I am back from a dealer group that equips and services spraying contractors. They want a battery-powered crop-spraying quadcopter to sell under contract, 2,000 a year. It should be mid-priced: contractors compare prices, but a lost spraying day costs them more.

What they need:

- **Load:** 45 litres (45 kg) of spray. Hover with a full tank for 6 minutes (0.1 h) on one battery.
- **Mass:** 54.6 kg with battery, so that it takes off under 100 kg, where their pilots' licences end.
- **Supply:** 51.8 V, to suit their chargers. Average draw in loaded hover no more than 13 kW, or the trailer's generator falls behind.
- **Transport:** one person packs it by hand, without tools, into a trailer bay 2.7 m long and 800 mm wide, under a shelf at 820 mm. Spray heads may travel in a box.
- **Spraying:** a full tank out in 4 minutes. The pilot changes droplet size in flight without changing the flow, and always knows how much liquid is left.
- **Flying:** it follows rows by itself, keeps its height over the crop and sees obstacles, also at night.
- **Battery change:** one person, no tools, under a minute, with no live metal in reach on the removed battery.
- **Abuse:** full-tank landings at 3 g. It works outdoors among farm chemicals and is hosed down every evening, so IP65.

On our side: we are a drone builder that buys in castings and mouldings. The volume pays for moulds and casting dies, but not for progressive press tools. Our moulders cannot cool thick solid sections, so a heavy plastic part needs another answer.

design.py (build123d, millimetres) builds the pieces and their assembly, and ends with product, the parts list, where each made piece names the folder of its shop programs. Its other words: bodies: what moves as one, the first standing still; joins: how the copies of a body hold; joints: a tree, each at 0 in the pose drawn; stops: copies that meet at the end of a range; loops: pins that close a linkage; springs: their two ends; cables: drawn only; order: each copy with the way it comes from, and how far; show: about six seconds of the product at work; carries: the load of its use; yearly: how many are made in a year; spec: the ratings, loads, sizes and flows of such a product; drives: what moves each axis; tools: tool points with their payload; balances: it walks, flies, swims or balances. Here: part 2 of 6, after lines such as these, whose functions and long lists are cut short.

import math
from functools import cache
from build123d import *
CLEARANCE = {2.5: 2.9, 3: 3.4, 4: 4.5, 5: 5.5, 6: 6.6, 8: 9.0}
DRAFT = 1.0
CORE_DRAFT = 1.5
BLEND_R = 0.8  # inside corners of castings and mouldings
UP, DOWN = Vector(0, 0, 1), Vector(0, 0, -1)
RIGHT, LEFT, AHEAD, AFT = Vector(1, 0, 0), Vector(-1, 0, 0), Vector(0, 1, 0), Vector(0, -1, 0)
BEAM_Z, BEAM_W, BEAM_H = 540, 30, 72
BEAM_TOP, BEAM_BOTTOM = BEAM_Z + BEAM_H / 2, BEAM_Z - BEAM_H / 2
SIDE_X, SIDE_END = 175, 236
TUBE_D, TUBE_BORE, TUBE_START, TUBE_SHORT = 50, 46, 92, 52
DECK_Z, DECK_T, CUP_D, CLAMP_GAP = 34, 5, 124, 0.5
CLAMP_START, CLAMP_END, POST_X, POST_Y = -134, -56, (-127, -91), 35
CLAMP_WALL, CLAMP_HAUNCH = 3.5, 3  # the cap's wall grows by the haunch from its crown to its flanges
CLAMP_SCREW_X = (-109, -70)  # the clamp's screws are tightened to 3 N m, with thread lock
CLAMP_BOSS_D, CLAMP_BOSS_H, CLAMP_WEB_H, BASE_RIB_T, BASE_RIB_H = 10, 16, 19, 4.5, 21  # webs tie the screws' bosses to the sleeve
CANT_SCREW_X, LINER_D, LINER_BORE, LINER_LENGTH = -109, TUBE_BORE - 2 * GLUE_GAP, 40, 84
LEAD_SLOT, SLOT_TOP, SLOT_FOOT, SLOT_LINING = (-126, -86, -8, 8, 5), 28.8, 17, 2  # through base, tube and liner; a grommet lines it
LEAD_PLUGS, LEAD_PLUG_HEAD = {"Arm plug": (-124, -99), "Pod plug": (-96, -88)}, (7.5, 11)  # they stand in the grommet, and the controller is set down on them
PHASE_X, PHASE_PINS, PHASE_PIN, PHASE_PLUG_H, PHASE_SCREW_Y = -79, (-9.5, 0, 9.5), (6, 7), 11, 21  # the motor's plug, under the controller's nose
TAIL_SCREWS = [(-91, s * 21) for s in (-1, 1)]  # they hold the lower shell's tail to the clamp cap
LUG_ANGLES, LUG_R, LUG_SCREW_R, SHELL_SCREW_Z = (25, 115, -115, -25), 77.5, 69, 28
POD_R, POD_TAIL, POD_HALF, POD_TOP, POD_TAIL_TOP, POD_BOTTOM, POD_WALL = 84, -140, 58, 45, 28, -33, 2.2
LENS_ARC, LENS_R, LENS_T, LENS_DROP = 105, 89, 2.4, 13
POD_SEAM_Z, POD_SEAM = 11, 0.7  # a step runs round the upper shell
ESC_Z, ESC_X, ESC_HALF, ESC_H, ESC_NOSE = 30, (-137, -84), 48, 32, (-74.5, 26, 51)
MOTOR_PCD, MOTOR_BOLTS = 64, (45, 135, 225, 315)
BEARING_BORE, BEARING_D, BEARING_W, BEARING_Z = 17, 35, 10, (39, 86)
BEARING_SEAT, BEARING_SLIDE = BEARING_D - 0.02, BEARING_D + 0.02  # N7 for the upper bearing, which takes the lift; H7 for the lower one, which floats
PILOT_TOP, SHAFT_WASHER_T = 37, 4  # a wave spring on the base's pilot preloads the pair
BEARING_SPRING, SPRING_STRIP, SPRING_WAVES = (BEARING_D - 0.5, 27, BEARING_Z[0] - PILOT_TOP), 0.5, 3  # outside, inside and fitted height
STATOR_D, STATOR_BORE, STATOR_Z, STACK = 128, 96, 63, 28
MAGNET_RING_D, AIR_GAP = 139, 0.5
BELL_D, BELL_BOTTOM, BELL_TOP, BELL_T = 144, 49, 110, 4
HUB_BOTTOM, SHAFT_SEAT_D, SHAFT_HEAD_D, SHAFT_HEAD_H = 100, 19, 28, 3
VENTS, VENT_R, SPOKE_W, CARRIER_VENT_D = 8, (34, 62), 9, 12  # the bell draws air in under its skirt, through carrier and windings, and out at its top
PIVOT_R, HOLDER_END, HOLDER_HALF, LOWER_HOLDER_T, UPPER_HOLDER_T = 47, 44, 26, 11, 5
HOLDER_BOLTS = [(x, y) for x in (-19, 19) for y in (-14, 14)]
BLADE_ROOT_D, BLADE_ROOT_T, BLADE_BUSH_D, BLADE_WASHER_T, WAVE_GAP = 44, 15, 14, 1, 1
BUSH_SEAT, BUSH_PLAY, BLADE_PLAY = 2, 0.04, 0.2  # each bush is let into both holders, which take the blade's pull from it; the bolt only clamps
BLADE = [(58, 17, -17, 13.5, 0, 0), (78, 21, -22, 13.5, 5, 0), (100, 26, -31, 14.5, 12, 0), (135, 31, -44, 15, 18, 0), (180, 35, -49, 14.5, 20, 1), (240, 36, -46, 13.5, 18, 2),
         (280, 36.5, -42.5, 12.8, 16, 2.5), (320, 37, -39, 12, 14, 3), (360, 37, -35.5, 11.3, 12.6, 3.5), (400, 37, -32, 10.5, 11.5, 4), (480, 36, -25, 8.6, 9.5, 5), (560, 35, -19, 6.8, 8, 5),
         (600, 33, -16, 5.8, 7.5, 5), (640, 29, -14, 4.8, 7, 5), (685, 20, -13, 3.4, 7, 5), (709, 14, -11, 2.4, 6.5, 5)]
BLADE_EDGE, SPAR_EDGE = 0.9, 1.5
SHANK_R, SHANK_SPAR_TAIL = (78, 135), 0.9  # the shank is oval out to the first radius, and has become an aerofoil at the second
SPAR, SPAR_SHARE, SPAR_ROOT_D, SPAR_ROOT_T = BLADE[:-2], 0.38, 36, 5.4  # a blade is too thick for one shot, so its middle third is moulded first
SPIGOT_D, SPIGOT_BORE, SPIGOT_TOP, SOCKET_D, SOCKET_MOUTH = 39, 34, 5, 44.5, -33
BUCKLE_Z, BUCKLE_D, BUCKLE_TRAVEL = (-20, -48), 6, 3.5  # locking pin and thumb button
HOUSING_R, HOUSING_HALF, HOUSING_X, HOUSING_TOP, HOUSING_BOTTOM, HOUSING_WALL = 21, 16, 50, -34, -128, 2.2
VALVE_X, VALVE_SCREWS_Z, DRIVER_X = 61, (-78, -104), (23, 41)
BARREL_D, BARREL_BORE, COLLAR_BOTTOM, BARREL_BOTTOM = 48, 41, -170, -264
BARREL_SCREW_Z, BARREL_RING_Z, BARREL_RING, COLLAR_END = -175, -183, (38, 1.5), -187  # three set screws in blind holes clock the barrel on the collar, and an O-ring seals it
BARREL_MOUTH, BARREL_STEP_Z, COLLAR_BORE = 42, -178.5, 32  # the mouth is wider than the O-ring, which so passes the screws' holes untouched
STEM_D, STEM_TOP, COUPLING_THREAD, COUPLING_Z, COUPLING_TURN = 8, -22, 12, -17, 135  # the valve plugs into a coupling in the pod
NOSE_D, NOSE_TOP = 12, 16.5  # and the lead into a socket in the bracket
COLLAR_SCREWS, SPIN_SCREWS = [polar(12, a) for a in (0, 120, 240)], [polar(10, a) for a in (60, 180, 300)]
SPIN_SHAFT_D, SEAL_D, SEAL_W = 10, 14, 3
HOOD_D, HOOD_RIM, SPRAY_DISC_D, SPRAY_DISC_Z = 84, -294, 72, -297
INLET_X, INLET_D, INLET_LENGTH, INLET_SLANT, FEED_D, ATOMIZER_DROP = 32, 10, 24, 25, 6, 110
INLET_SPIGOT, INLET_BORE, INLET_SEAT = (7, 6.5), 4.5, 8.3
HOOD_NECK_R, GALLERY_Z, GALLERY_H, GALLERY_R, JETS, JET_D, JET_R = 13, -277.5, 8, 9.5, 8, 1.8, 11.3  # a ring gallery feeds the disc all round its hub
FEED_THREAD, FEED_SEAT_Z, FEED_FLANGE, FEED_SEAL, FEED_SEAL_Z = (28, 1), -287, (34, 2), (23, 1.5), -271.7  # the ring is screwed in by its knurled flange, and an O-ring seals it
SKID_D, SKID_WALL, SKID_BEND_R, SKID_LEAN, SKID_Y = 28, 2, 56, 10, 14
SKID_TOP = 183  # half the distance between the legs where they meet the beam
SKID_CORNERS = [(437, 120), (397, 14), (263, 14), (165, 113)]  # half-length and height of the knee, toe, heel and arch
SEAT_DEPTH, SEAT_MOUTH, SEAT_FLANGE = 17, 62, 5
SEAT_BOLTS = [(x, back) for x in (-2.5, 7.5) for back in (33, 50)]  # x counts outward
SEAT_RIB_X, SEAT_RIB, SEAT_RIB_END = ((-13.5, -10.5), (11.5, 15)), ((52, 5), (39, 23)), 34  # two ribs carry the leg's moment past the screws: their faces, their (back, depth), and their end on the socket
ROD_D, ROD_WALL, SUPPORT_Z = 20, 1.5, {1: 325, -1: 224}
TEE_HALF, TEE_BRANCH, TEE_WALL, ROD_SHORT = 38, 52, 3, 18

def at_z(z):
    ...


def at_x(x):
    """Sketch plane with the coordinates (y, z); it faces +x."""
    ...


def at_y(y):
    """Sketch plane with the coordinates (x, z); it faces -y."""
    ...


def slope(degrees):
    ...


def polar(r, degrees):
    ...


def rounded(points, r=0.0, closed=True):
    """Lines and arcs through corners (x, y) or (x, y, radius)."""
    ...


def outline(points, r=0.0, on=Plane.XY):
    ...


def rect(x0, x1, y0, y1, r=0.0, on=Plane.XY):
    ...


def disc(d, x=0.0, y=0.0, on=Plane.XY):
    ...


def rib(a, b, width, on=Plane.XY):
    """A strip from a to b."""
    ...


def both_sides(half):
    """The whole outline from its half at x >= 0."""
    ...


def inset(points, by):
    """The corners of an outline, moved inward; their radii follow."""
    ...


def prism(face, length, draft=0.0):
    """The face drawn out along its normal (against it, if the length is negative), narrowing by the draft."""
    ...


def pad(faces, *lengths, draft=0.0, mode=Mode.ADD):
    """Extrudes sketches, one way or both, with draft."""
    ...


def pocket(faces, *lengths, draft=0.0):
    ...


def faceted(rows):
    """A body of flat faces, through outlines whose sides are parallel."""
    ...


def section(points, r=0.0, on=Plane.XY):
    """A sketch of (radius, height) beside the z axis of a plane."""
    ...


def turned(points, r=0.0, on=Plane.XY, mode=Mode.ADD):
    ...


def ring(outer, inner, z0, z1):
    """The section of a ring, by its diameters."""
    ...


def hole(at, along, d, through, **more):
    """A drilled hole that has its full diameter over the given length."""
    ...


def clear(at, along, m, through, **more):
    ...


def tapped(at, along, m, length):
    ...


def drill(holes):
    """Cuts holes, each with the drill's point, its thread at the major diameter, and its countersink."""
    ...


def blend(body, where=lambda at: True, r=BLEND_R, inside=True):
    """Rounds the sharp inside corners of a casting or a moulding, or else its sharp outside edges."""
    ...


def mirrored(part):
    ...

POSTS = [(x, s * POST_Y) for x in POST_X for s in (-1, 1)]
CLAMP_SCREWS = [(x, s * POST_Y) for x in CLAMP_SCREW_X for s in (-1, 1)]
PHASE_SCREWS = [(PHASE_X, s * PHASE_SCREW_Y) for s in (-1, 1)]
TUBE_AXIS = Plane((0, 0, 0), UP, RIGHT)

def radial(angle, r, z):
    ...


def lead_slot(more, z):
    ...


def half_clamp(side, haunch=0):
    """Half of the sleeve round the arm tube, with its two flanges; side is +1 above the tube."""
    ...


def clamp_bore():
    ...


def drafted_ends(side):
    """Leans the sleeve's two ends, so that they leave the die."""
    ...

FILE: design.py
@cache
def base_casting():
    r, split, under = CUP_D / 2, at_z(CLAMP_GAP), DECK_Z - DECK_T
    with BuildPart() as base:
        half_clamp(1)
        drafted_ends(1)
        turned([(0, CLAMP_GAP), (r + 1, CLAMP_GAP), (r, DECK_Z, 3), (BEARING_D / 2 - 0.05, DECK_Z), (BEARING_D / 2 - 0.05, PILOT_TOP), (0, PILOT_TOP)])
        pad([disc(CLAMP_BOSS_D, x, y, split) for x, y in CLAMP_SCREWS], CLAMP_BOSS_H, draft=CORE_DRAFT)
        pad([disc(9, x, y, split) for x, y in (*POSTS, *PHASE_SCREWS)], ESC_Z - CLAMP_GAP, draft=CORE_DRAFT)
        pad(lead_slot(3, TUBE_D / 2 - 1), SLOT_TOP - TUBE_D / 2 + 1, draft=3)
        pad([rib((POST_X[0], s * POST_Y), (-46, s * POST_Y), BASE_RIB_T, split) for s in (-1, 1)], BASE_RIB_H, draft=2)
        pad([rib((x, -POST_Y), (x, POST_Y), BASE_RIB_T, split) for x in CLAMP_SCREW_X], CLAMP_WEB_H, draft=2)
        pad(rect(CLAMP_END, 0, -POST_Y, POST_Y, 0, split), 6)  # between the ribs, the flanges run on into the cup
        pad([rect(r - 3, LUG_R, -4.5, 4.5, 2.6, split).rotate(Axis.Z, a) for a in LUG_ANGLES], SHELL_SCREW_Z + 4, draft=2)
        turned([(0, 0), (r - 3, 0), (r - 4, under, 2), (15.5, under), (15, PILOT_TOP + 1), (0, PILOT_TOP + 1)], mode=Mode.SUBTRACT)
        clamp_bore()
        blend(base, lambda at: (at.X < POST_X[1] - 5 or abs(at.X - CLAMP_SCREW_X[1]) < 6) and abs(at.Y) > 20 and 6 < at.Z < BASE_RIB_H + 1)
        pocket([disc(3.8, x, y, split) for x, y in (*POSTS, *CLAMP_SCREWS)], 11, draft=CORE_DRAFT)
        pocket(lead_slot(0.15, SLOT_TOP), SLOT_FOOT - SLOT_TOP, draft=CORE_DRAFT)
    return base.part


def shell_screws():
    """Point on each lug's end, and the way in, for the screws through the upper shell."""
    lean = math.radians(2)
    return [(radial(a, LUG_R - (SHELL_SCREW_Z - CLAMP_GAP) * slope(2), SHELL_SCREW_Z), -radial(a, math.cos(lean), math.sin(lean))) for a in LUG_ANGLES]


def base_holes():
    return [*[tapped((x, y, CLAMP_GAP), UP, 5, 11) for x, y in CLAMP_SCREWS], *[tapped((x, y, ESC_Z), DOWN, 3, 7) for x, y in (*POSTS, *PHASE_SCREWS)],
            *[clear(radial(a, MOTOR_PCD / 2, DECK_Z), DOWN, 6, DECK_T) for a in MOTOR_BOLTS], *[tapped(radial(a, LUG_SCREW_R, CLAMP_GAP), UP, 3, 9) for a in LUG_ANGLES],
            *[tapped(at, way, 3, 7) for at, way in shell_screws()]]


def make_motor_base():
    with BuildPart() as base:
        add(base_casting())
        drill(base_holes())
    return base.part


@cache
def clamp_casting():
    with BuildPart() as cap:
        half_clamp(-1, CLAMP_HAUNCH)
        drafted_ends(-1)
        clamp_bore()
        blend(cap)
        pad([disc(8, x, y, at_z(-CLAMP_GAP - 9)) for x, y in TAIL_SCREWS], POD_BOTTOM + POD_WALL + CLAMP_GAP + 9, draft=CORE_DRAFT)
        clamp_bore()
    return cap.part


def clamp_holes():
    return [*[clear((x, y, -CLAMP_GAP - 6), UP, 5, 6) for x, y in CLAMP_SCREWS], clear((CANT_SCREW_X, 0, -TUBE_D / 2 - CLAMP_WALL), UP, 4, 4),
            *[tapped((x, y, POD_BOTTOM + POD_WALL), UP, 3, 7) for x, y in TAIL_SCREWS]]


def make_clamp_cap():
    with BuildPart() as cap:
        add(clamp_casting())
        drill(clamp_holes())
    return cap.part


def liner_profile():
    """Its inner end has a lead-in for the tube outside, and a chamfer for the cables inside."""
    r, bore, end = LINER_D / 2, LINER_BORE / 2, -LINER_LENGTH
    return [(r - 0.6, end), (r, end + 2), (r, 0), (bore, 0), (bore, end + 1.2), (bore + 1.2, end)]


def liner_holes():
    return [tapped((CANT_SCREW_X + TUBE_SHORT, 0, -LINER_D / 2), UP, 4, (LINER_D - LINER_BORE) / 2 + 1.6)]


def make_tube_liner():
    """Backs the carbon tube under the clamp, and takes the screw that sets the rotor's cant."""
    with BuildPart() as liner:
        turned(liner_profile(), on=TUBE_AXIS)
        pocket(lead_slot(0, 0).moved(Pos(TUBE_SHORT, 0)), TUBE_D)
        drill(liner_holes())
    return liner.part


def plug_waist(name, more, z):
    (x0, x1), half = LEAD_PLUGS[name], LEAD_SLOT[3] - SLOT_LINING + more
    return rect(x0 - more, x1 + more, -half, half, 3 + more, at_z(z))


def plug_head(name, more):
    """One corner is cut off, as a key."""
    (x0, x1), half = LEAD_PLUGS[name], LEAD_PLUG_HEAD[0] + more
    return outline([(x0 - more, -half), (x1 + more, -half), (x1 + more, half), (x0 + 4, half), (x0 - more, LEAD_PLUG_HEAD[0] - 4)], 1 + more, at_z(ESC_Z))


def make_plug_grommet():
    """Lines the slot and grips the two plugs; the controller squeezes its flange. The slit along one side, to go round them, isn't drawn"""
    with BuildPart() as grommet:
        pad(lead_slot(SLOT_LINING, SLOT_TOP), ESC_Z + 0.2 - SLOT_TOP)
        pad(lead_slot(0.2, SLOT_TOP), SLOT_FOOT - SLOT_TOP, draft=0.6)
        pocket([plug_waist(name, -0.05, ESC_Z + 0.2) for name in LEAD_PLUGS], SLOT_FOOT - ESC_Z - 1, draft=0.6)
    return grommet.part


def lead_plug(name):
    """Moulded on its leads, which leave it inside the tube; shut in between grommet and controller, it is their clamp."""
    with BuildPart() as plug:
        pad(plug_head(name, 0), LEAD_PLUG_HEAD[1])
        chamfer(plug.edges().group_by(Axis.Z)[-1], 0.8)
        pad(plug_waist(name, 0, ESC_Z), SLOT_FOOT - ESC_Z)
    return plug.part


def make_arm_plug():
    return lead_plug("Arm plug")


def make_pod_plug():
    return lead_plug("Pod plug")


def make_phase_plug():
    (d, length), seat, top = PHASE_PIN, at_z(ESC_Z), at_z(ESC_Z + PHASE_PLUG_H)
    with BuildPart() as plug:
        pad([disc(d, PHASE_X, y, top) for y in PHASE_PINS], length)
        chamfer(plug.edges().group_by(Axis.Z)[-1], 0.8)
        pad(rect(PHASE_X - 4.5, PHASE_X + 5.5, -15, 15, 2, seat), PHASE_PLUG_H)
        pad(rect(PHASE_X - 4, PHASE_X + 4, -PHASE_SCREW_Y - 4, PHASE_SCREW_Y + 4, 3, seat), 3)
        pocket([disc(CLEARANCE[3], x, y, seat) for x, y in PHASE_SCREWS], 3)
    return plug.part


def pod_tail(by, z):
    return rect(POD_TAIL + by, -30, -POD_HALF + by, POD_HALF - by, 7 - by, at_z(z))


def upper_pod(by):
    """The upper shell's outside, or with by the room under it."""
    r, z = POD_R - by, CLAMP_GAP - 0.1 * by
    seat = shell_screws()[0][0]
    waist = math.hypot(seat.X, seat.Y) + POD_WALL + 0.05 - by
    seam = [(r - 0.9, POD_SEAM_Z, 4)] if by else [(r - 0.3, POD_SEAM_Z), (r - 0.3 - POD_SEAM, POD_SEAM_Z + 0.2)]
    with BuildPart() as body:
        turned([(0, z), (r, z), *seam, (waist + 5 * slope(2), SHELL_SCREW_Z - 5, 4), (waist - 7 * slope(2), SHELL_SCREW_Z + 7, 6), (r - 10, POD_TOP - by, 4), (0, POD_TOP - by)])
        pad(pod_tail(by, z), POD_TAIL_TOP - by - z, draft=2)
    return body.part


def tube_notch():
    return prism(disc(TUBE_D + 1, on=at_x(POD_TAIL - 5)), 12)


def controller_window():
    return prism(rect(ESC_X[0] + 3, -58, -POST_Y - 9, POST_Y + 9, 4, at_z(POD_TOP + 1)), POD_TAIL_TOP - POD_WALL - POD_TOP - 2, 2)


@cache
def upper_shell_moulding():
    with BuildPart() as shell:
        add(upper_pod(0))
        add(upper_pod(POD_WALL), mode=Mode.SUBTRACT)
        pocket(disc(CUP_D + 4, on=at_z(POD_TOP + 1)), -5, draft=2)
        add([tube_notch(), controller_window()], mode=Mode.SUBTRACT)
        blend(shell)
    return shell.part


def upper_shell_holes():
    return [clear(at - way * POD_WALL, way, 3, POD_WALL) for at, way in shell_screws()]


def make_upper_pod_shell():
    with BuildPart() as shell:
        add(upper_shell_moulding())
        drill(upper_shell_holes())
    return shell.part


LENS_SEAT = CLAMP_GAP - LENS_T
WELL_TOPS = [(a, LENS_SEAT if abs(a) < LENS_ARC else CLAMP_GAP) for a in LUG_ANGLES]


def lower_pod(by):
    r, z, floor = POD_R - by, CLAMP_GAP - 0.1 + 0.1 * by, POD_BOTTOM + by
    with BuildPart() as body:
        turned([(0, z), (r, z), (r - 0.5, -15 + 0.3 * by, 4), (r - 13 + 0.6 * by, floor, 5), (0, floor)])
        loft([pod_tail(by, z), pod_tail(by + 0.4, -13), rect(POD_TAIL + by + 1.2, -30, -POD_HALF + by + 14, POD_HALF - by - 14, 7 - by, at_z(floor))], ruled=True)
    return body.part


def lens_notch():
    x = polar(POD_R, LENS_ARC)[0] - 2
    return prism(outline([(x - 0.5, 2), (x, LENS_SEAT), (120, LENS_SEAT), (120, 2)], on=at_y(120)), 240)


def lead_notch():
    return prism(outline(both_sides([(2.4, 2), (1.8, -7, 1.5)]), on=at_x(POD_R - 8)), 30)


def make_lower_pod_shell():
    with BuildPart() as shell:
        add(lower_pod(0))
        add(lower_pod(POD_WALL), mode=Mode.SUBTRACT)
        add([tube_notch(), lens_notch(), lead_notch()], mode=Mode.SUBTRACT)
        for a, top in WELL_TOPS:  # screw wells
            turned([(0, top), (5.6, top), (6.4, POD_BOTTOM), (0, POD_BOTTOM)], on=Plane(radial(a, LUG_SCREW_R, 0)))
        add(lower_pod(0).fuse(prism(disc(2 * POD_R - 10, on=at_z(-1)), 3)), mode=Mode.INTERSECT)
        for a, top in WELL_TOPS:
            turned([(0, 2), (1.7, 2), (1.7, top - 2), (3.6, top - 2), (4.4, POD_BOTTOM - 1), (0, POD_BOTTOM - 1)], on=Plane(radial(a, LUG_SCREW_R, 0)), mode=Mode.SUBTRACT)
        pocket([disc(SOCKET_D + 1, on=at_z(POD_BOTTOM - 1)), disc(COUPLING_THREAD + 0.4, VALVE_X, 0, at_z(POD_BOTTOM - 1)), disc(9, CANT_SCREW_X, 0, at_z(POD_BOTTOM - 1))], 4)
        pocket([disc(CLEARANCE[3], x, y, at_z(POD_BOTTOM)) for x, y in TAIL_SCREWS], POD_WALL)
    return shell.part


def make_light_lens():
    """Smoked band round the pod's outer end, over the navigation light."""
    inner, top = LENS_R - LENS_T, CLAMP_GAP
    with BuildPart() as lens:
        profile = [(CUP_D / 2 + 2, LENS_SEAT), (inner, LENS_SEAT, BLEND_R), (inner + 0.3, -LENS_DROP), (LENS_R - 0.3, -LENS_DROP), (LENS_R, LENS_SEAT), (LENS_R - 0.1, top, 2.3), (CUP_D / 2 + 2, top)]
        turned(profile)
        x = polar(POD_R, LENS_ARC)[0]
        pocket(outline([(x + 0.6, -20), (x, LENS_SEAT), (x + 0.2, 2), (-120, 2), (-120, -20)], on=at_y(0)), 120, -120)
        pocket([disc(CLEARANCE[3], *polar(LUG_SCREW_R, a), at_z(2)) for a in LUG_ANGLES if abs(a) < LENS_ARC], -5)
    return lens.part


def make_light_strip():
    with BuildPart() as strip:
        lean = 0.5 / 15.4
        profile = [(POD_R - 2 * lean, -3.2), (POD_R + 1.8, -3.2), (POD_R + 1.8, -11.2), (POD_R - 10 * lean, -11.2)]
        revolve(section(profile).rotate(Axis.Z, -80), Axis.Z, 160)
    return strip.part


def make_rotor_controller():
    """All its sockets look down: it comes straight off its three plugs once its four screws are out."""
    (x0, x1), (nose, half, nose_top), chin = ESC_X, ESC_NOSE, ESC_Z + PHASE_PLUG_H
    with BuildPart() as esc:
        extrude(rect(x0, x1, -ESC_HALF, ESC_HALF, 5, at_z(ESC_Z)), ESC_H)
        chamfer(esc.edges().group_by(Axis.Z)[-1], 4)
        pad(rect(x1 - 3, nose, -half, half, 2, at_z(chin)), nose_top - chin)
        pocket([rect(x - 14 if x == POST_X[0] else x - 5, x + 5 if x == POST_X[0] else x + 14, *sorted((y * 0.85, y * 1.6)), 3, at_z(ESC_Z + 3)) for x, y in POSTS], ESC_H)
        pocket([disc(CLEARANCE[3], x, y, at_z(ESC_Z)) for x, y in POSTS], 3)
        pocket([rect(x0 - 1, x1 + 1, y - 1.5, y + 1.5, 0, at_z(ESC_Z + ESC_H)) for y in range(-21, 22, 7)], -3)
        pocket([plug_head(name, 0.15) for name in LEAD_PLUGS], LEAD_PLUG_HEAD[1])
        pocket([disc(PHASE_PIN[0] + 0.3, PHASE_X, y, at_z(chin)) for y in PHASE_PINS], PHASE_PIN[1] + 0.5)
    return esc.part


# ---------------------------------------------------------------- rotor motor

CARRIER_TOP = BEARING_Z[1] + BEARING_W + 3


@cache
def carrier_casting(stock=0.6):
    """A cup that carries the stator outside and the bearings inside, tied by ribs that are its cooling fins."""
    seat, bore, lip, floor = STATOR_BORE / 2 - 0.02, BEARING_SEAT / 2, BEARING_Z[1] + BEARING_W, DECK_Z + 4.5
    top, foot, lean = STATOR_Z + STACK, DECK_Z - stock, stock * 1.3
    with BuildPart() as carrier:
        turned([(bore - stock, foot), (seat + 3, foot), (seat + 2.4, STATOR_Z + stock), (seat + stock + lean, STATOR_Z + stock), (seat + stock, top), (seat - 2.6, top), (seat - 3.6, floor, 2),
                (bore + 5, floor, 2), (bore + 3.6, CARRIER_TOP), (14, CARRIER_TOP), (14, lip - stock), (bore - stock - lean * 1.4, lip - stock)])
        pad([rib(polar(bore + 2, a), polar(seat - 1, a), 4, at_z(floor - 1)) for a in range(0, 360, 360 // VENTS)], 48, draft=1.2)
        pad([disc(13, *polar(MOTOR_PCD / 2, a), at_z(floor - 1)) for a in MOTOR_BOLTS], 10, draft=3)
        pocket([disc(4.4, *polar(MOTOR_PCD / 2, a), at_z(foot)) for a in MOTOR_BOLTS], 11, draft=CORE_DRAFT)
    return carrier.part


def carrier_holes():
    """Threads for the motor's screws; and an inlet between each two fins, level with the floor, so that rain runs out."""
    inlets = [(k + 0.5) * 360 / VENTS for k in range(VENTS)]
    return [*[tapped(radial(a, MOTOR_PCD / 2, DECK_Z), UP, 6, 15.5) for a in MOTOR_BOLTS],
            *[hole(radial(a, STATOR_BORE / 2 + 2.8, DECK_Z + 5 + CARRIER_VENT_D / 2), -radial(a, 1, 0), CARRIER_VENT_D, 8.5) for a in inlets]]


def carrier_bore():
    seat, slide, lip = BEARING_SEAT / 2, BEARING_SLIDE / 2, BEARING_Z[1] + BEARING_W
    return [(slide + 0.6, DECK_Z), (slide, DECK_Z + 0.6), (slide, BEARING_Z[1] - 2), (seat, BEARING_Z[1] - 1), (seat, lip)]


def make_stator_carrier():
    with BuildPart() as carrier:
        add(carrier_casting(0))
        turned([(0, DECK_Z), *carrier_bore()[:-1], (0, BEARING_Z[1] - 1)], mode=Mode.SUBTRACT)
        drill(carrier_holes())
    return carrier.part


def make_stator():
    """36 teeth on a laminated ring, with the windings' heads above and below; the cooling air passes between the coils."""
    r, bore = STATOR_D / 2, STATOR_BORE / 2
    with BuildPart() as stator:
        turned(ring(STATOR_D, STATOR_BORE, STATOR_Z, STATOR_Z + STACK))
        turned([(bore + 3.5, STATOR_Z - 7), (r - 2.5, STATOR_Z - 7), (r - 2.5, STATOR_Z + STACK + 7), (bore + 3.5, STATOR_Z + STACK + 7)], 3)
        pocket([rib(polar(bore + 7, a), polar(r + 1, a), 2, at_z(STATOR_Z - 8)) for a in range(0, 360, 10)], STACK + 16)
    return stator.part


def make_magnet_ring():
    """Steel ring with 42 magnets."""
    r = STATOR_D / 2 + AIR_GAP
    with BuildPart() as magnets:
        turned(ring(MAGNET_RING_D - 0.1, 2 * r, STATOR_Z - 1, STATOR_Z + STACK + 1))
        pocket([rib(polar(r - 1, k * 360 / 42), polar(r + 2.5, k * 360 / 42), 1.5, at_z(STATOR_Z - 1)) for k in range(42)], STACK + 2)
    return magnets.part


@cache
def bell_casting(stock=0.6):
    """Its spokes are the vanes of a fan. The hub stands on the upper bearing's inner ring."""
    r, seat, shoulder, ceiling = BELL_D / 2, MAGNET_RING_D / 2, STATOR_Z + STACK + 1, BELL_TOP - BELL_T
    bore, lean, foot, half = SHAFT_SEAT_D / 2, stock * 1.5, BEARING_Z[1] + BEARING_W - stock, 180 / VENTS
    vent = inset([(*polar(VENT_R[0] - SPOKE_W / 2, -half), 7), (*polar(VENT_R[1] + SPOKE_W / 2, -half), 8), (VENT_R[1] + SPOKE_W / 2 + 0.5, 0, 40), (*polar(VENT_R[1] + SPOKE_W / 2, half), 8),
                  (*polar(VENT_R[0] - SPOKE_W / 2, half), 7)], SPOKE_W / 2)
    with BuildPart() as bell:
        turned([(bore - stock - lean / 3, BELL_TOP), (r - 4, BELL_TOP), (r - 0.9, BELL_TOP - 3), (r, BELL_BOTTOM), (seat - stock, BELL_BOTTOM), (seat - stock - lean, shoulder - stock), (seat - 3, shoulder - stock),
                (seat - 3.5, ceiling, 3), (16, ceiling, 1.5), (15.5, HUB_BOTTOM), (12.6, HUB_BOTTOM), (11.3 - stock * 0.325, foot), (bore - stock * 0.8, foot)])
        pad([rib(polar(24 if a % 90 else 14, a), polar(seat - 2.5, a), 3.5, at_z(ceiling + 1)) for a in range(0, 360, 360 // VENTS)], -6.5, draft=4)
        pad([disc(10.5, x, y, at_z(ceiling + 1)) for x, y in HOLDER_BOLTS], HUB_BOTTOM + 1 - ceiling - 1, draft=4)
        pocket([outline(vent, on=at_z(BELL_TOP)).rotate(Axis.Z, (2 * k + 1) * half) for k in range(VENTS)], -BELL_T - 0.5, draft=5)
    return bell.part


def bell_holes():
    return [tapped((x, y, BELL_TOP), DOWN, 4, 10.5) for x, y in HOLDER_BOLTS]


def make_rotor_bell():
    with BuildPart() as bell:
        add(bell_casting(0))
        drill(bell_holes())
    return bell.part


def motor_shaft_profile():
    """The head bears the thrust and centres the propeller's holder. The seat is pressed into the bell; the end screw clamps hub, inner rings and spacer under the head."""
    r, seat, head = BEARING_BORE / 2, SHAFT_SEAT_D / 2 + 0.02, SHAFT_HEAD_D / 2 - 0.03
    z0, z1, top = BEARING_Z[0] + 0.5, BEARING_Z[1] + BEARING_W + 1.5, BELL_TOP + SHAFT_HEAD_H
    return [(0, z0), (r - 0.6, z0), (r, z0 + 0.6), (r, z1), (seat - 0.4, z1 + 1), (seat, z1 + 2.5), (seat, BELL_TOP), (head, BELL_TOP), (head, top - 0.6), (head - 0.6, top), (0, top)]


def shaft_holes():
    return [tapped((0, 0, BEARING_Z[0] + 0.5), UP, 6, 16)]


def make_motor_shaft():
    with BuildPart() as shaft:
        turned(motor_shaft_profile())
        drill(shaft_holes())
    return shaft.part


SPACER = (21.5, BEARING_BORE + 0.25, 0, BEARING_Z[1] - BEARING_Z[0] - BEARING_W)


def make_bearing_spacer():
    with BuildPart() as spacer:
        turned(ring(*SPACER))
    return spacer.part


# ---------------------------------------------------------------- propeller

def holder_outline(half):
    end, r = PIVOT_R + HOLDER_END / 2, HOLDER_END / 2
    return [(end, -r + 2, r - 2), (end, r - 2, r - 2), (0, half + 2, 120), (-end, r - 2, r - 2), (-end, -r + 2, r - 2), (0, -half - 2, 120)]


def make_lower_holder():
    with BuildPart() as holder:
        extrude(outline(holder_outline(HOLDER_HALF)), LOWER_HOLDER_T)
        extrude(disc(SHAFT_HEAD_D), LOWER_HOLDER_T, mode=Mode.SUBTRACT)
        drill([clear((x, y, LOWER_HOLDER_T), DOWN, 4, LOWER_HOLDER_T, countersink=9) for x, y in HOLDER_BOLTS])
        drill([tapped((s * PIVOT_R, 0, LOWER_HOLDER_T), DOWN, 8, LOWER_HOLDER_T + 2.5) for s in (-1, 1)])
        pocket([disc(BLADE_BUSH_D, s * PIVOT_R, 0, at_z(LOWER_HOLDER_T)) for s in (-1, 1)], -BUSH_SEAT)
    return holder.part


def make_upper_holder():
    with BuildPart() as holder:
        extrude(outline(holder_outline(HOLDER_HALF - 4)), UPPER_HOLDER_T)
        extrude([disc(8.4, s * PIVOT_R) for s in (-1, 1)], UPPER_HOLDER_T, mode=Mode.SUBTRACT)
        pocket([disc(BLADE_BUSH_D, s * PIVOT_R) for s in (-1, 1)], BUSH_SEAT)
    return holder.part


HOLDER_GAP = BLADE_ROOT_T + 2 * BLADE_WASHER_T + WAVE_GAP  # the bolt clamps the bush; a wave spring sets the friction


def bush_profile():
    r, bore, length = (BLADE_BUSH_D - BUSH_PLAY) / 2, 4.2, HOLDER_GAP + 2 * BUSH_SEAT
    return [(bore, length), (r - 0.3, length), (r, length - 0.3), (r, 0.3), (r - 0.3, 0), (bore, 0)]


def make_blade_bush():
    with BuildPart() as bush:
        turned(bush_profile())
    return bush.part


def make_blade_washer():
    with BuildPart() as washer:
        turned(ring(BLADE_ROOT_D - 4, BLADE_BUSH_D + BLADE_PLAY, 0, BLADE_WASHER_T))
    return washer.part


def make_bearing_spring():
    (outer, inner, height), wave = BEARING_SPRING, 360 / SPRING_WAVES
    rises = {k * wave / 12: (height - SPRING_STRIP) * math.sin(math.pi * k / 12) ** 2 for k in range(13)}
    one_wave = Solid.make_loft([section(ring(outer, inner, z, z + SPRING_STRIP)).rotate(Axis.Z, a).outer_wire() for a, z in rises.items()])
    with BuildPart() as spring:
        with PolarLocations(0, SPRING_WAVES):
            add(one_wave)
    return spring.part

def make_wave_spring():
    with BuildPart() as spring:
        turned(ring(BLADE_ROOT_D - 6, BLADE_BUSH_D + 0.5, 0, WAVE_GAP))
    return spring.part


def camber_point(row, f):
    """A point of a blade's camber line, a fraction f of the chord behind the leading edge."""
    r, lead, trail, _, pitch, rise = row
    y = lead + (trail - lead) * f
    camber = (lead - trail) * 0.16 * f * (1 - f) * min(pitch / 7, 1) * (pitch > 0) * 0.8
    return Vector(r - PIVOT_R, y, rise + y * slope(pitch) + camber)


def shank_blend(r, shank, aerofoil):
    """Between what holds in the shank and what holds in the aerofoil."""
    share = min(max((r - SHANK_R[0]) / (SHANK_R[1] - SHANK_R[0]), 0), 1)
    return shank + (aerofoil - shank) * share


def half_thickness(r, f, t, edge):
    """Of a section that is t thick, and whose trailing edge is blunt."""
    shape = shank_blend(r, 2 * math.sqrt(f * (1 - f)), 3.5 * math.sqrt(f) * (1 - f) ** 2)
    return (t - edge * 2 / 3) / 2 * shape + edge / 2 * f ** 0.3


def blade_point(row, f, side):
    return camber_point(row, f) + UP * (side * half_thickness(row[0], f, row[3], BLADE_EDGE))


def spar_point(row, f, side):
    """The spar lies on the camber line, and ends where the blade is thin enough for one shot."""
    r, lead, trail, t, _, _ = row
    nose, tail = 0.3 * t / (lead - trail), shank_blend(r, SHANK_SPAR_TAIL, 0.35 + t / 40)
    return camber_point(row, nose + (tail - nose) * f) + UP * (side * half_thickness(r, f, SPAR_SHARE * t, SPAR_EDGE))


def blade_curve(points, side):
    return Edge.make_spline(points, [UP * side, points[-1] - points[-2]], parameters=[k / (len(points) - 1) for k in range(len(points))])


def blade_section(row, point):
    top, bottom = (blade_curve([point(row, (k / 8) ** 2, side) for k in range(9)], side) for side in (1, -1))
    return Face(Wire([top, bottom, Edge.make_line(top @ 1, bottom @ 1)]))


def blade_bore(side):
    """Half of the pivot's bore; the eye round it is solid."""
    return prism(disc(BLADE_BUSH_D + BLADE_PLAY, on=at_z(side * BLADE_ROOT_T / 2)), -side * BLADE_ROOT_T / 2)


@cache
def make_anticlockwise_spar():
    """The first of a blade's two shots, in the same nylon. For the second it stands on the bore's pin and on pins that draw back."""
    with BuildPart() as spar:
        loft([blade_section(row, spar_point) for row in SPAR])
        pad(disc(SPAR_ROOT_D), SPAR_ROOT_T / 2, -SPAR_ROOT_T / 2, draft=2)
        for side in (1, -1):
            add(blade_bore(side), mode=Mode.SUBTRACT)
    return spar.part


def make_clockwise_spar():
    with BuildPart() as spar:
        add(make_anticlockwise_spar())
        mirror(about=Plane.XZ, mode=Mode.REPLACE)
    return spar.part


@cache
def make_anticlockwise_blade():
    """About its pivot, pointing along +x. It is moulded over its spar, and fuses with it."""
    with BuildPart() as blade:
        loft([blade_section(row, blade_point) for row in BLADE])
        pad(disc(BLADE_ROOT_D), BLADE_ROOT_T / 2, -BLADE_ROOT_T / 2, draft=2)
        for side in (1, -1):
            add(blade_bore(side), mode=Mode.SUBTRACT)
        add(make_anticlockwise_spar(), mode=Mode.SUBTRACT)
    return blade.part


def make_clockwise_blade():
    with BuildPart() as blade:
        add(make_anticlockwise_blade())
        mirror(about=Plane.XZ, mode=Mode.REPLACE)
    return blade.part


# ---------------------------------------------------------------- atomizer

def spigot_r(z):
    """Spigot and socket share a taper."""
    return SPIGOT_D / 2 - (z - HOUSING_TOP) * slope(0.6)


SOCKET_PLAY, SOCKET_WINDOW = 0.2, (15, 11)  # height and size of the hole for the lead


@cache
def bracket_casting():
    """Flange under the motor bolts, and the socket that the atomizer slides into."""
    top, r = DECK_Z - DECK_T, SOCKET_D / 2
    with BuildPart() as bracket:
        turned([(spigot_r(top) + SOCKET_PLAY, top), (MOTOR_PCD / 2 + 8, top), (MOTOR_PCD / 2 + 7.8, top - 4), (r + 0.7, top - 4, 2), (r, SOCKET_MOUTH),
                (spigot_r(SOCKET_MOUTH) + 1, SOCKET_MOUTH), (spigot_r(SOCKET_MOUTH + 2) + SOCKET_PLAY, SOCKET_MOUTH + 2)])
    return bracket.part


def bracket_holes():
    r, (z, d) = SOCKET_D / 2 + 0.7, SOCKET_WINDOW
    return [*[clear(radial(a, MOTOR_PCD / 2, DECK_Z - DECK_T), DOWN, 6, 4) for a in MOTOR_BOLTS], hole((-r, 0, BUCKLE_Z[0]), RIGHT, BUCKLE_D + 0.2, 5), hole((-r, 0, z), RIGHT, d, 6)]


def make_atomizer_bracket():
    with BuildPart() as bracket:
        add(bracket_casting())
        drill(bracket_holes())
    return bracket.part


def make_atomizer_socket():
    """Wedges in the bracket's taper as the atomizer is pushed home."""
    low, high, fit = SPIGOT_TOP + 1.3, SPIGOT_TOP + 3.6, SOCKET_PLAY - 0.04
    with BuildPart() as socket:
        turned([(0, NOSE_TOP + 0.5), (NOSE_D / 2 + 0.3, NOSE_TOP + 0.5), (NOSE_D / 2 + 0.3, low + 1), (NOSE_D / 2 + 1.3, low), (spigot_r(low) + fit, low), (spigot_r(high) + fit, high),
                (10, high), (10, NOSE_TOP + 3.5, 1), (0, NOSE_TOP + 3.5)])
    return socket.part


def make_atomizer_plug():
    """Shuts the spigot; its contacts are rings, so it needs no clocking."""
    r, top = SPIGOT_BORE / 2 - 0.04, SPIGOT_TOP
    with BuildPart() as plug:
        turned([(0, top - 8), (r - 0.6, top - 8), (r - 7.5 * slope(0.6), top - 7.5), (r, top), (r + 1.3, top), (r + 1.3, top + 1), (NOSE_D / 2, top + 1), (NOSE_D / 2, NOSE_TOP - 1), (NOSE_D / 2 - 1, NOSE_TOP), (0, NOSE_TOP)])
    return plug.part


COUPLING_SEAT, COUPLING_MOUTH = POD_BOTTOM + POD_WALL, POD_BOTTOM - 5


def make_hose_coupling():
    """An elbow whose sprung poppet shuts the hose when the valve's stem is drawn out; it is drawn open"""
    r, outlet = COUPLING_THREAD / 2, Plane((0, 0, COUPLING_Z), z_dir=polar(1, COUPLING_TURN))
    with BuildPart() as coupling:
        turned([(0, COUPLING_MOUTH), (r, COUPLING_MOUTH), (r, COUPLING_SEAT), (r + 1.2, COUPLING_SEAT), (r + 1.2, COUPLING_Z + 8, 2), (0, COUPLING_Z + 8)])
        turned([(0, 0), (5, 0), (5, 9), (7, 9), (7, 20, 1), (0, 20)], on=outlet)
        turned([(0, COUPLING_MOUTH), (STEM_D / 2 + 1, COUPLING_MOUTH), (STEM_D / 2, COUPLING_MOUTH + 1.5), (STEM_D / 2, STEM_TOP + 1), (3, STEM_TOP + 1), (3, COUPLING_Z + 3), (0, COUPLING_Z + 3)], mode=Mode.SUBTRACT)
        pocket(disc(5.5, on=outlet), 20)
    return coupling.part


def make_buckle_body():
    """Sits inside the atomizer's spigot, with a neck in each of its two holes."""
    with BuildPart() as body:
        extrude(rect(-5, 5, BUCKLE_Z[1] - 6, BUCKLE_Z[0] + 6, 2, at_x(-15.5)), 6.5)
        extrude([disc(7.9, 0, z, at_x(-15.5)) for z in BUCKLE_Z], -3)
        extrude([disc(BUCKLE_D + 0.1, 0, z, at_x(-19)) for z in BUCKLE_Z], 10, mode=Mode.SUBTRACT)
    return body.part


def make_buckle_slider():
    with BuildPart() as slider:
        extrude(rect(-4, 4, BUCKLE_Z[1] - 5, BUCKLE_Z[0] + 5, 2, at_x(-9)), 3)
        for z, tip in zip(BUCKLE_Z, (22, 25)):
            turned([(0, 9), (BUCKLE_D / 2, 9), (BUCKLE_D / 2, tip, 0.8), (0, tip)], on=Plane((0, 0, z), z_dir=LEFT))
    return slider.part


def valve_face(z):
    return HOUSING_X - (HOUSING_TOP - z) * slope(0.6)


@cache
def housing_moulding():
    top, depth, floor = at_z(HOUSING_TOP), HOUSING_TOP - HOUSING_BOTTOM, HOUSING_BOTTOM + 3
    with BuildPart() as housing:
        pad([disc(2 * HOUSING_R, on=top), rect(5, HOUSING_X, -HOUSING_HALF, HOUSING_HALF, 4, top)], -depth, draft=0.6)
        turned([(0, HOUSING_TOP), (SPIGOT_D / 2, HOUSING_TOP), (spigot_r(SPIGOT_TOP - 1.5), SPIGOT_TOP - 1.5), (spigot_r(SPIGOT_TOP) - 0.6, SPIGOT_TOP), (0, SPIGOT_TOP)])
        pocket(disc(SPIGOT_BORE, on=at_z(SPIGOT_TOP)), floor - SPIGOT_TOP, draft=0.6)
        bay = rect(14, HOUSING_X - 4, -HOUSING_HALF + HOUSING_WALL, HOUSING_HALF - HOUSING_WALL, 2.5, top)
        add(prism(bay, 3 - depth, 0.6) - prism(disc(SPIGOT_D + 2.2, on=at_z(floor)), depth, 0.6), mode=Mode.SUBTRACT)
        blend(housing, lambda at: at.X > 12 and at.Z < HOUSING_TOP - 1 and math.hypot(at.X, at.Y) > SPIGOT_BORE / 2)
        pocket([disc(12, on=at_z(HOUSING_BOTTOM)), *[disc(CLEARANCE[3], x, y, at_z(HOUSING_BOTTOM)) for x, y in COLLAR_SCREWS]], 4)
    return housing.part


VALVE_WAY = Vector(-1, 0, slope(0.6)).normalized()
VALVE_SCREWS = [Vector(valve_face(z), y, z) for z, y in zip(VALVE_SCREWS_Z, (-8, 8))]
VALVE_Z = sum(VALVE_SCREWS_Z) / 2


def housing_holes():
    return [*[hole((-HOUSING_R, 0, z), RIGHT, 8, 6) for z in BUCKLE_Z], *[hole(at, VALVE_WAY, 4, 4.5) for at in VALVE_SCREWS],
            hole((valve_face(VALVE_Z), 0, VALVE_Z), VALVE_WAY, 8, 36)]


def make_atomizer_housing():
    with BuildPart() as housing:
        add(housing_moulding())
        drill(housing_holes())
    return housing.part


def make_atomizer_driver():
    with BuildPart() as driver:
        extrude(rect(*DRIVER_X, -12, 12, 2, at_z(HOUSING_BOTTOM + 3)), 50)
    return driver.part


VALVE_SEAT = Plane((valve_face(VALVE_Z), 0, VALVE_Z), AHEAD, -VALVE_WAY)


def make_solenoid_valve():
    """Coil and body on a screw plate, with a plug-in stem above and a union nut below. It is drawn open"""
    upright, r = Plane((VALVE_X, 0, 0)), STEM_D / 2 - 0.02
    with BuildPart() as valve:
        extrude(rect(-12, 12, -18, 18, 3, VALVE_SEAT), 3)
        extrude(disc(20, on=VALVE_SEAT), 23)
        turned([(0, STEM_TOP), (r - 0.8, STEM_TOP), (r, STEM_TOP - 1.5), (r, -44), (6, -44), (7.5, -47), (7.5, -66), (4, -68), (4, -116), (8, -118), (8, -140), (8.5, -141), (8.5, -153), (6, -157), (0, -157)], on=upright)
        pad([hexagon(flats, upright.offset(z)).rotate(Axis((VALVE_X, 0, 0), UP), 30) for flats, z in ((16, -54), (18, -142))], -10)
        turned([(0, STEM_TOP), (2.5, STEM_TOP), (2.5, -147), (FEED_D / 2, -147), (FEED_D / 2, -157), (0, -157)], on=upright, mode=Mode.SUBTRACT)
        drill([clear(at - VALVE_WAY * 3, VALVE_WAY, 3, 3) for at in VALVE_SCREWS])
    return valve.part


def collar_profile():
    r, pilot, spigot, bore = BARREL_D / 2, BARREL_MOUTH / 2 - 0.05, BARREL_BORE / 2 - 0.05, COLLAR_BORE / 2
    groove, z = BARREL_BORE / 2 - 0.78 * BARREL_RING[1], BARREL_RING_Z
    return [(6, HOUSING_BOTTOM), (r - 1, HOUSING_BOTTOM), (r, HOUSING_BOTTOM - 1), (r, COLLAR_BOTTOM + 0.5), (r - 0.5, COLLAR_BOTTOM), (pilot, COLLAR_BOTTOM), (pilot, BARREL_STEP_Z + 0.5), (spigot, BARREL_STEP_Z),
            (spigot, z + 1), (groove, z + 1), (groove, z - 1), (spigot, z - 1), (spigot, COLLAR_END + 0.8), (spigot - 0.8, COLLAR_END), (bore, COLLAR_END), (bore, HOUSING_BOTTOM - 6), (6, HOUSING_BOTTOM - 6)]


def barrel_screws(r):
    """Point at the given radius, and the way in."""
    return [(radial(a, r, BARREL_SCREW_Z), -radial(a, 1, 0)) for a in (60, 180, 300)]


def collar_holes():
    """The set screws' tips bear on the cones of their blind holes."""
    return [*[tapped((x, y, HOUSING_BOTTOM), DOWN, 3, 7) for x, y in COLLAR_SCREWS], *[hole(at, way, 4.2, 1.1) for at, way in barrel_screws(BARREL_MOUTH / 2)]]


def make_atomizer_collar():
    with BuildPart() as collar:
        turned(collar_profile())
        drill(collar_holes())
    return collar.part


BARREL_FLOOR = BARREL_BOTTOM + 6


def barrel_profile():
    r, mouth, bore = BARREL_D / 2, BARREL_MOUTH / 2, BARREL_BORE / 2
    return [(mouth + 0.6, COLLAR_BOTTOM), (r - 0.5, COLLAR_BOTTOM), (r, COLLAR_BOTTOM - 0.5), (r, BARREL_BOTTOM + 2), (r - 2, BARREL_BOTTOM), (SEAL_D / 2, BARREL_BOTTOM), (SEAL_D / 2, BARREL_FLOOR),
            (bore, BARREL_FLOOR), (bore, BARREL_STEP_Z - 1.8), (mouth, BARREL_STEP_Z), (mouth, COLLAR_BOTTOM - 1.5)]


def barrel_holes():
    """Drilled in one jig, so that the hood's inlet comes under the valve."""
    return [*[clear((x, y, BARREL_BOTTOM), UP, 3, 6) for x, y in SPIN_SCREWS], *[tapped(at, way, 4, 4.6) for at, way in barrel_screws(BARREL_D / 2)]]


def make_atomizer_barrel():
    with BuildPart() as barrel:
        turned(barrel_profile())
        drill(barrel_holes())
    return barrel.part


def make_spin_motor():
    with BuildPart() as motor:
        turned(ring(36, SPIN_SHAFT_D + 0.1, BARREL_FLOOR, BARREL_FLOOR + 65))
        extrude(disc(34, on=at_z(BARREL_FLOOR + 65)), 3)
        extrude([disc(3, x, y, at_z(BARREL_FLOOR)) for x, y in SPIN_SCREWS], 6, mode=Mode.SUBTRACT)
    return motor.part


def make_spin_shaft():
    """The motor's shaft; its end has a shoulder, a flat for the disc, and an M8 x 1 thread."""
    z = SPRAY_DISC_Z + 7
    with BuildPart() as shaft:
        turned([(0, BARREL_FLOOR + 64.9), (SPIN_SHAFT_D / 2, BARREL_FLOOR + 64.9), (SPIN_SHAFT_D / 2, z), (4, z), (4, z - 10), (0, z - 10)])
        extrude(rect(3.2, 6, -5, 5, 0, at_z(z)), -10, mode=Mode.SUBTRACT)
    return shaft.part


def make_shaft_seal():
    with BuildPart() as seal:
        turned(ring(SEAL_D, SPIN_SHAFT_D, BARREL_BOTTOM, BARREL_BOTTOM + SEAL_W))
    return seal.part


INLET_WAY = Vector(1, 0, slope(INLET_SLANT)).normalized()
INLET = Plane(Vector(HOOD_NECK_R, 0, GALLERY_Z) + INLET_WAY * INLET_SEAT, INLET_WAY.cross(AHEAD), INLET_WAY)
FEED_END = GALLERY_Z + (INLET_X - HOOD_NECK_R) * slope(INLET_SLANT) + 1.5
HOOD_CEILING = BARREL_BOTTOM - 2.5


GALLERY_TOP, GALLERY_FOOT, THREAD_CORE_R = GALLERY_Z + GALLERY_H / 2, GALLERY_Z - GALLERY_H / 2, FEED_THREAD[0] / 2 - 0.55 * FEED_THREAD[1]


def hood_bore():
    """From the mouth up. The thread's core is wider than the O-ring, which so passes it and the inlet untouched."""
    return [(THREAD_CORE_R, FEED_SEAT_Z), (THREAD_CORE_R, GALLERY_TOP), (HOOD_NECK_R, GALLERY_TOP + 0.8), (HOOD_NECK_R, HOOD_CEILING - 2.2), (HOOD_NECK_R - 0.5, HOOD_CEILING - 1.2)]


@cache
def hood_moulding():
    """Stands over the disc; the teeth round its rim break the droplets a second time."""
    r, top, rim, collar = HOOD_D / 2, BARREL_BOTTOM, HOOD_RIM + 3, FEED_FLANGE[0] / 2 - 0.5
    tooth = faceted([[(x, y, z) for x, y in inset([(r - 2.5, -1.6), (r - 0.1, -1.6), (r - 0.1, 1.6), (r - 2.5, 1.6)], by)] for by, z in ((0, rim), (0.3, HOOD_RIM - 3))])
    seat = prism(rect(8, HOOD_NECK_R + 5, -6, 6, 1.5, at_z(top - 20)), 18.5, 0.6)
    with BuildPart() as hood:
        turned([(0, top), (15.2, top), (15.5, top - 16.5, 2.5), (24, top - 19.3, 8), (r - 0.3, top - 21, 2), (r, rim), (0, rim)])
        add(seat)
        turned([(0, rim), (r - 2.6, rim), (r - 2.8, top - 23, BLEND_R), (23, top - 21.5, 9), (collar + 0.2, top - 19.5, BLEND_R), (collar, FEED_SEAT_Z), (THREAD_CORE_R - 0.15, FEED_SEAT_Z),
                (THREAD_CORE_R - 0.3, GALLERY_TOP), (HOOD_NECK_R - 0.15, GALLERY_TOP + 0.6), (HOOD_NECK_R - 0.25, HOOD_CEILING), (5.6, HOOD_CEILING), (5.6, top), (0, top)], mode=Mode.SUBTRACT)
        add([tooth.rotate(Axis.Z, a) for a in range(5, 360, 10)])
        pocket([disc(CLEARANCE[3], x, y, at_z(top)) for x, y in SPIN_SCREWS], -3)
    return hood.part


def hood_holes():
    return [hole(INLET.origin, -INLET_WAY, INLET_SPIGOT[0], INLET_SEAT + 2)]


def make_atomizer_hood():
    with BuildPart() as hood:
        add(hood_moulding())
        turned([(0, FEED_SEAT_Z), *hood_bore(), (0, hood_bore()[-1][1])], mode=Mode.SUBTRACT)
        pocket(disc(FEED_THREAD[0], on=at_z(FEED_SEAT_Z)), GALLERY_FOOT - FEED_SEAT_Z)
        drill(hood_holes())
    return hood.part


def inlet_profile():
    r, spigot, length = INLET_D / 2, INLET_SPIGOT[0] / 2 + 0.05, INLET_SPIGOT[1]
    return [(0, -length), (spigot - 0.5, -length), (spigot, 0.8 - length), (spigot, 0), (r, 0), (r, INLET_LENGTH - 0.8), (r - 0.8, INLET_LENGTH), (0, INLET_LENGTH)]


def inlet_holes():
    """The bore along it, and the feed tube's seat, which crosses the bore."""
    above, down = INLET.to_local_coords(Vector(INLET_X, 0, FEED_END + 5.5)), INLET.to_local_coords(INLET.origin + DOWN)
    return hole((0, 0, -INLET_SPIGOT[1]), UP, INLET_BORE, 21), hole(above, down, FEED_D + 0.1, 8)


def make_liquid_inlet():
    with BuildPart() as inlet:
        turned(inlet_profile())
        drill(inlet_holes())
    return inlet.part


def feed_ring_profile():
    """A spool, from its top under the screws' heads down: O-ring groove, gallery, thread, relief and flange."""
    top, land, groove, z = HOOD_CEILING - 3.3, HOOD_NECK_R - 0.08, HOOD_NECK_R - 0.78 * FEED_SEAL[1], FEED_SEAL_Z
    crest, relief, flange, foot = FEED_THREAD[0] / 2, THREAD_CORE_R - 0.2, FEED_FLANGE[0] / 2, FEED_SEAT_Z - FEED_FLANGE[1]
    return [(7, top), (land - 0.3, top), (land, top - 0.3), (land, z + 1), (groove, z + 1), (groove, z - 1), (land, z - 1), (land, GALLERY_TOP), (GALLERY_R, GALLERY_TOP), (GALLERY_R, GALLERY_FOOT),
            (relief, GALLERY_FOOT), (crest, GALLERY_FOOT - 0.7), (crest, FEED_SEAT_Z + 1.5), (relief, FEED_SEAT_Z + 1.5), (relief, FEED_SEAT_Z), (flange, FEED_SEAT_Z), (flange, foot), (7, foot)]


def jet_holes():
    return [hole(radial((k + 0.5) * 360 / JETS, JET_R, FEED_SEAT_Z - FEED_FLANGE[1]), UP, JET_D, GALLERY_FOOT - FEED_SEAT_Z + FEED_FLANGE[1]) for k in range(JETS)]


def make_feed_ring():
    with BuildPart() as spool:
        turned(feed_ring_profile())
        drill(jet_holes())
    return spool.part


def make_spray_disc():
    """The jets fall on the hub's cone, and vanes fling the liquid against the hood's teeth; the nut lies in the hub's hollow."""
    r, z = SPRAY_DISC_D / 2, SPRAY_DISC_Z
    with BuildPart() as spinner:
        turned([(0, z + 7), (8.5, z + 7), (13.5, z + 2.2), (r - 0.1, z + 2.2), (r, z), (9, z), (8.8, z + 4), (0, z + 4)])
        pad([rib(polar(14, a), polar(r - 1, a), 1.5, at_z(z + 2)) for a in range(0, 360, 15)], 3)
        pocket(disc(8.1, on=at_z(z)) & rect(-5, 3.25, -5, 5, 0, at_z(z)), 8)
    return spinner.part


FEED_BEND_R = 14


def feed_corners():
    """From the valve down to the hood's inlet, as (x, z)."""
    return [(VALVE_X, -147), (VALVE_X, -186), (INLET_X, -186 - (VALVE_X - INLET_X)), (INLET_X, FEED_END)]


def make_feed_tube():
    path = rounded(feed_corners(), FEED_BEND_R, closed=False).moved(Plane.XZ.location)
    start = Plane((VALVE_X, 0, feed_corners()[0][1]))
    with BuildPart() as tube:
        sweep(Face(Wire.make_circle(FEED_D / 2, start), [Wire.make_circle(FEED_D / 2 - 1, start)]), path)
    return tube.part


# ---------------------------------------------------------------- landing gear

LEAN = math.radians(SKID_LEAN)
SKID_PLANE = Plane((SIDE_X, SKID_Y, BEAM_BOTTOM), AHEAD, (math.cos(LEAN), 0, math.sin(LEAN)))


def skid_point(y, z):
    """In the skid's own plane."""
    return y, (z - BEAM_BOTTOM) / math.cos(LEAN)


LEG_WAY = (Vector(*skid_point(*SKID_CORNERS[0])) - Vector(SKID_TOP, 0)).normalized()


def leg_point(end, along):
    return Vector(end * (SKID_TOP + LEG_WAY.X * along), LEG_WAY.Y * along)


def support_along(end):
    return skid_point(0, SUPPORT_Z[end])[1] / LEG_WAY.Y


def skid_corners():
    half = [tuple(leg_point(1, SEAT_DEPTH))[:2], *[skid_point(*corner) for corner in SKID_CORNERS]]
    return both_sides(half)


SEAT_BOLT_ALONG, TEE_BOLT = 48, 24


def tee_across(end):
    """Square to the leg and to the support rod, in the skid's coordinates."""
    crosswise = Vector(0, -math.sin(LEAN), math.cos(LEAN))
    return (leg_point(end, 1) - leg_point(end, 0)).cross(crosswise).normalized()


def skid_holes(side):
    """A bolt hole for each gear seat, and two for each rod seat. The left skid's ends are the other way round."""
    holes = [clear(leg_point(end, SEAT_BOLT_ALONG) + UP * (SKID_D / 2), DOWN, 4, SKID_D) for end in (1, -1)]
    return holes + [clear(leg_point(end, support_along(end * side) + s * TEE_BOLT) - tee_across(end) * (SKID_D / 2), tee_across(end), 4, SKID_D) for end in (1, -1) for s in (1, -1)]


def skid(side):
    path = rounded(skid_corners(), SKID_BEND_R, closed=False)
    start = Plane(leg_point(1, SEAT_DEPTH), z_dir=LEG_WAY)
    with BuildPart() as loop:
        sweep(Face(Wire.make_circle(SKID_D / 2, start), [Wire.make_circle(SKID_D / 2 - SKID_WALL, start)]), path)
        drill(skid_holes(side))
    return loop.part


def make_right_skid():
    return skid(1)


def make_left_skid():
    return skid(-1)


# A gear seat's z axis points up its leg, and its x axis is square to the skid's plane. This is the front right one.
SEAT = Plane(SKID_PLANE.from_local_coords(leg_point(1, 0)), SKID_PLANE.z_dir, SKID_PLANE.from_local_coords(leg_point(1, -1)) - SKID_PLANE.from_local_coords(leg_point(1, 0)))
SEAT_FACE = Plane(SEAT.location.inverse() * Pos(SEAT.origin))


def seat_ribs():
    """They stand along the leg, as the die opens."""
    corners = [SEAT_FACE.from_local_coords((0, -back, -depth)) for back, depth in SEAT_RIB]
    side = outline([(corners[0].Y, 40), *[(p.Y, p.Z, r) for p, r in zip(corners, (0, 10))], (0, -SEAT_RIB_END), (0, 40)], on=at_x(-30))
    return [prism(side, 60) & prism(rect(x0 - 0.5, x1 + 0.5, -90, 30, 0, at_z(40)), -90, 0.7) for x0, x1 in SEAT_RIB_X]


@cache
def seat_casting(stock=0.5):
    w = BEAM_W / 2
    plate = [(-w - 1, -58, 2), (w + 2, -58, 2), (w + 2, -42, 20), (w + 8, -16, 20), (w + 8, 29, 16), (-w - 7, 29, 16), (-w - 7, -12, 20), (-w - 1, -28, 20)]
    r = SKID_D / 2 + 0.05
    shift = -SEAT_FLANGE / SEAT_FACE.z_dir.Z
    with BuildPart() as seat:
        turned([(0, 20), (r + 5, 20), (r + 3.2, -SEAT_MOUTH), (0, -SEAT_MOUTH)])
        add(seat_ribs())
        pocket(rect(-60, 60, -80, 80, 0, SEAT_FACE), 50)
        loft([outline(plate, on=SEAT_FACE), outline(inset(plate, 0.4), on=SEAT_FACE).moved(Pos(0, 0, shift))])
        blend(seat)
        turned([(0, 25), (r - 3.5, 25), (r - 2.5, -SEAT_DEPTH), (r - 3 * stock, -SEAT_DEPTH), (r - stock, -SEAT_MOUTH), (0, -SEAT_MOUTH)], mode=Mode.SUBTRACT)
    return seat.part


SEAT_R = SKID_D / 2 + 0.05 + 3.2 + 1.8 * (SEAT_MOUTH - SEAT_BOLT_ALONG + 3) / (SEAT_MOUTH + 20)


def seat_holes():
    holes = [clear(SEAT_FACE.from_local_coords((x, -back, 0)), -SEAT_FACE.z_dir, 4, SEAT_FLANGE) for x, back in SEAT_BOLTS]
    return [*holes, clear((SEAT_R, 0, -SEAT_BOLT_ALONG), LEFT, 4, 2 * SEAT_R)]


@cache
def make_right_gear_seat():
    with BuildPart() as seat:
        add(seat_casting(0))
        drill(seat_holes())
    return seat.part


def make_left_gear_seat():
    return mirrored(make_right_gear_seat())


# A rod seat is two half shells. Its x axis runs down the leg; its branch lies in its xy plane.
BRANCH = Vector(-math.sin(LEAN) * -LEG_WAY.Y, math.sqrt(1 - (math.sin(LEAN) * LEG_WAY.Y) ** 2))
BRANCH_PLANE, SLEEVE_PLANE = Plane((0, 0, 0), UP, BRANCH), Plane((0, 0, 0), AHEAD, RIGHT)
TEE_R, BRANCH_R, BRANCH_BOLT, TEE_GAP = SKID_D / 2 + TEE_WALL + 0.3, ROD_D / 2 + TEE_WALL, 38, 0.3
TEE_BOLTS = [(RIGHT * TEE_BOLT, TEE_R), (LEFT * TEE_BOLT, TEE_R), (BRANCH * BRANCH_BOLT, BRANCH_R)]


def tee_cores(past=0.0):
    return [prism(disc(SKID_D, on=SLEEVE_PLANE.offset(-TEE_HALF - past)), 2 * (TEE_HALF + past)), prism(disc(ROD_D, on=BRANCH_PLANE), TEE_BRANCH + past)]


@cache
def make_right_rod_seat():
    with BuildPart() as tee:
        turned([(0, -TEE_HALF), (TEE_R - 1, -TEE_HALF), (TEE_R, -TEE_HALF + 3), (TEE_R, TEE_HALF - 3), (TEE_R - 1, TEE_HALF), (0, TEE_HALF)], on=SLEEVE_PLANE)
        extrude(disc(2 * BRANCH_R, on=BRANCH_PLANE), TEE_BRANCH)
        add(tee_cores(1), mode=Mode.SUBTRACT)
        pocket(rect(-60, 60, -60, 60, 0, at_z(TEE_GAP)), -30)
        for way, end in ((RIGHT, TEE_HALF), (LEFT, TEE_HALF), (BRANCH, TEE_BRANCH)):
            pocket(disc(2 * TEE_R + 6, on=Plane(way * end, z_dir=way + UP * slope(DRAFT))), 3)
        pocket([disc(CLEARANCE[4], at.X, at.Y) for at, _ in TEE_BOLTS], TEE_R + 1)
        blend(tee, r=2)
    return tee.part


def make_left_rod_seat():
    return mirrored(make_right_rod_seat())


def tee_plane(side, end):
    """Where a rod seat stands on the aircraft."""
    here, on = (SKID_PLANE.from_local_coords(leg_point(end, support_along(end) + k)) for k in (0, 1))
    here, on = (Vector(side * p.X, p.Y, p.Z) for p in (here, on))
    return Plane(here, on - here, (on - here).cross(LEFT * side))


def support_half(end):
    return tee_plane(1, end).origin.X - ROD_SHORT
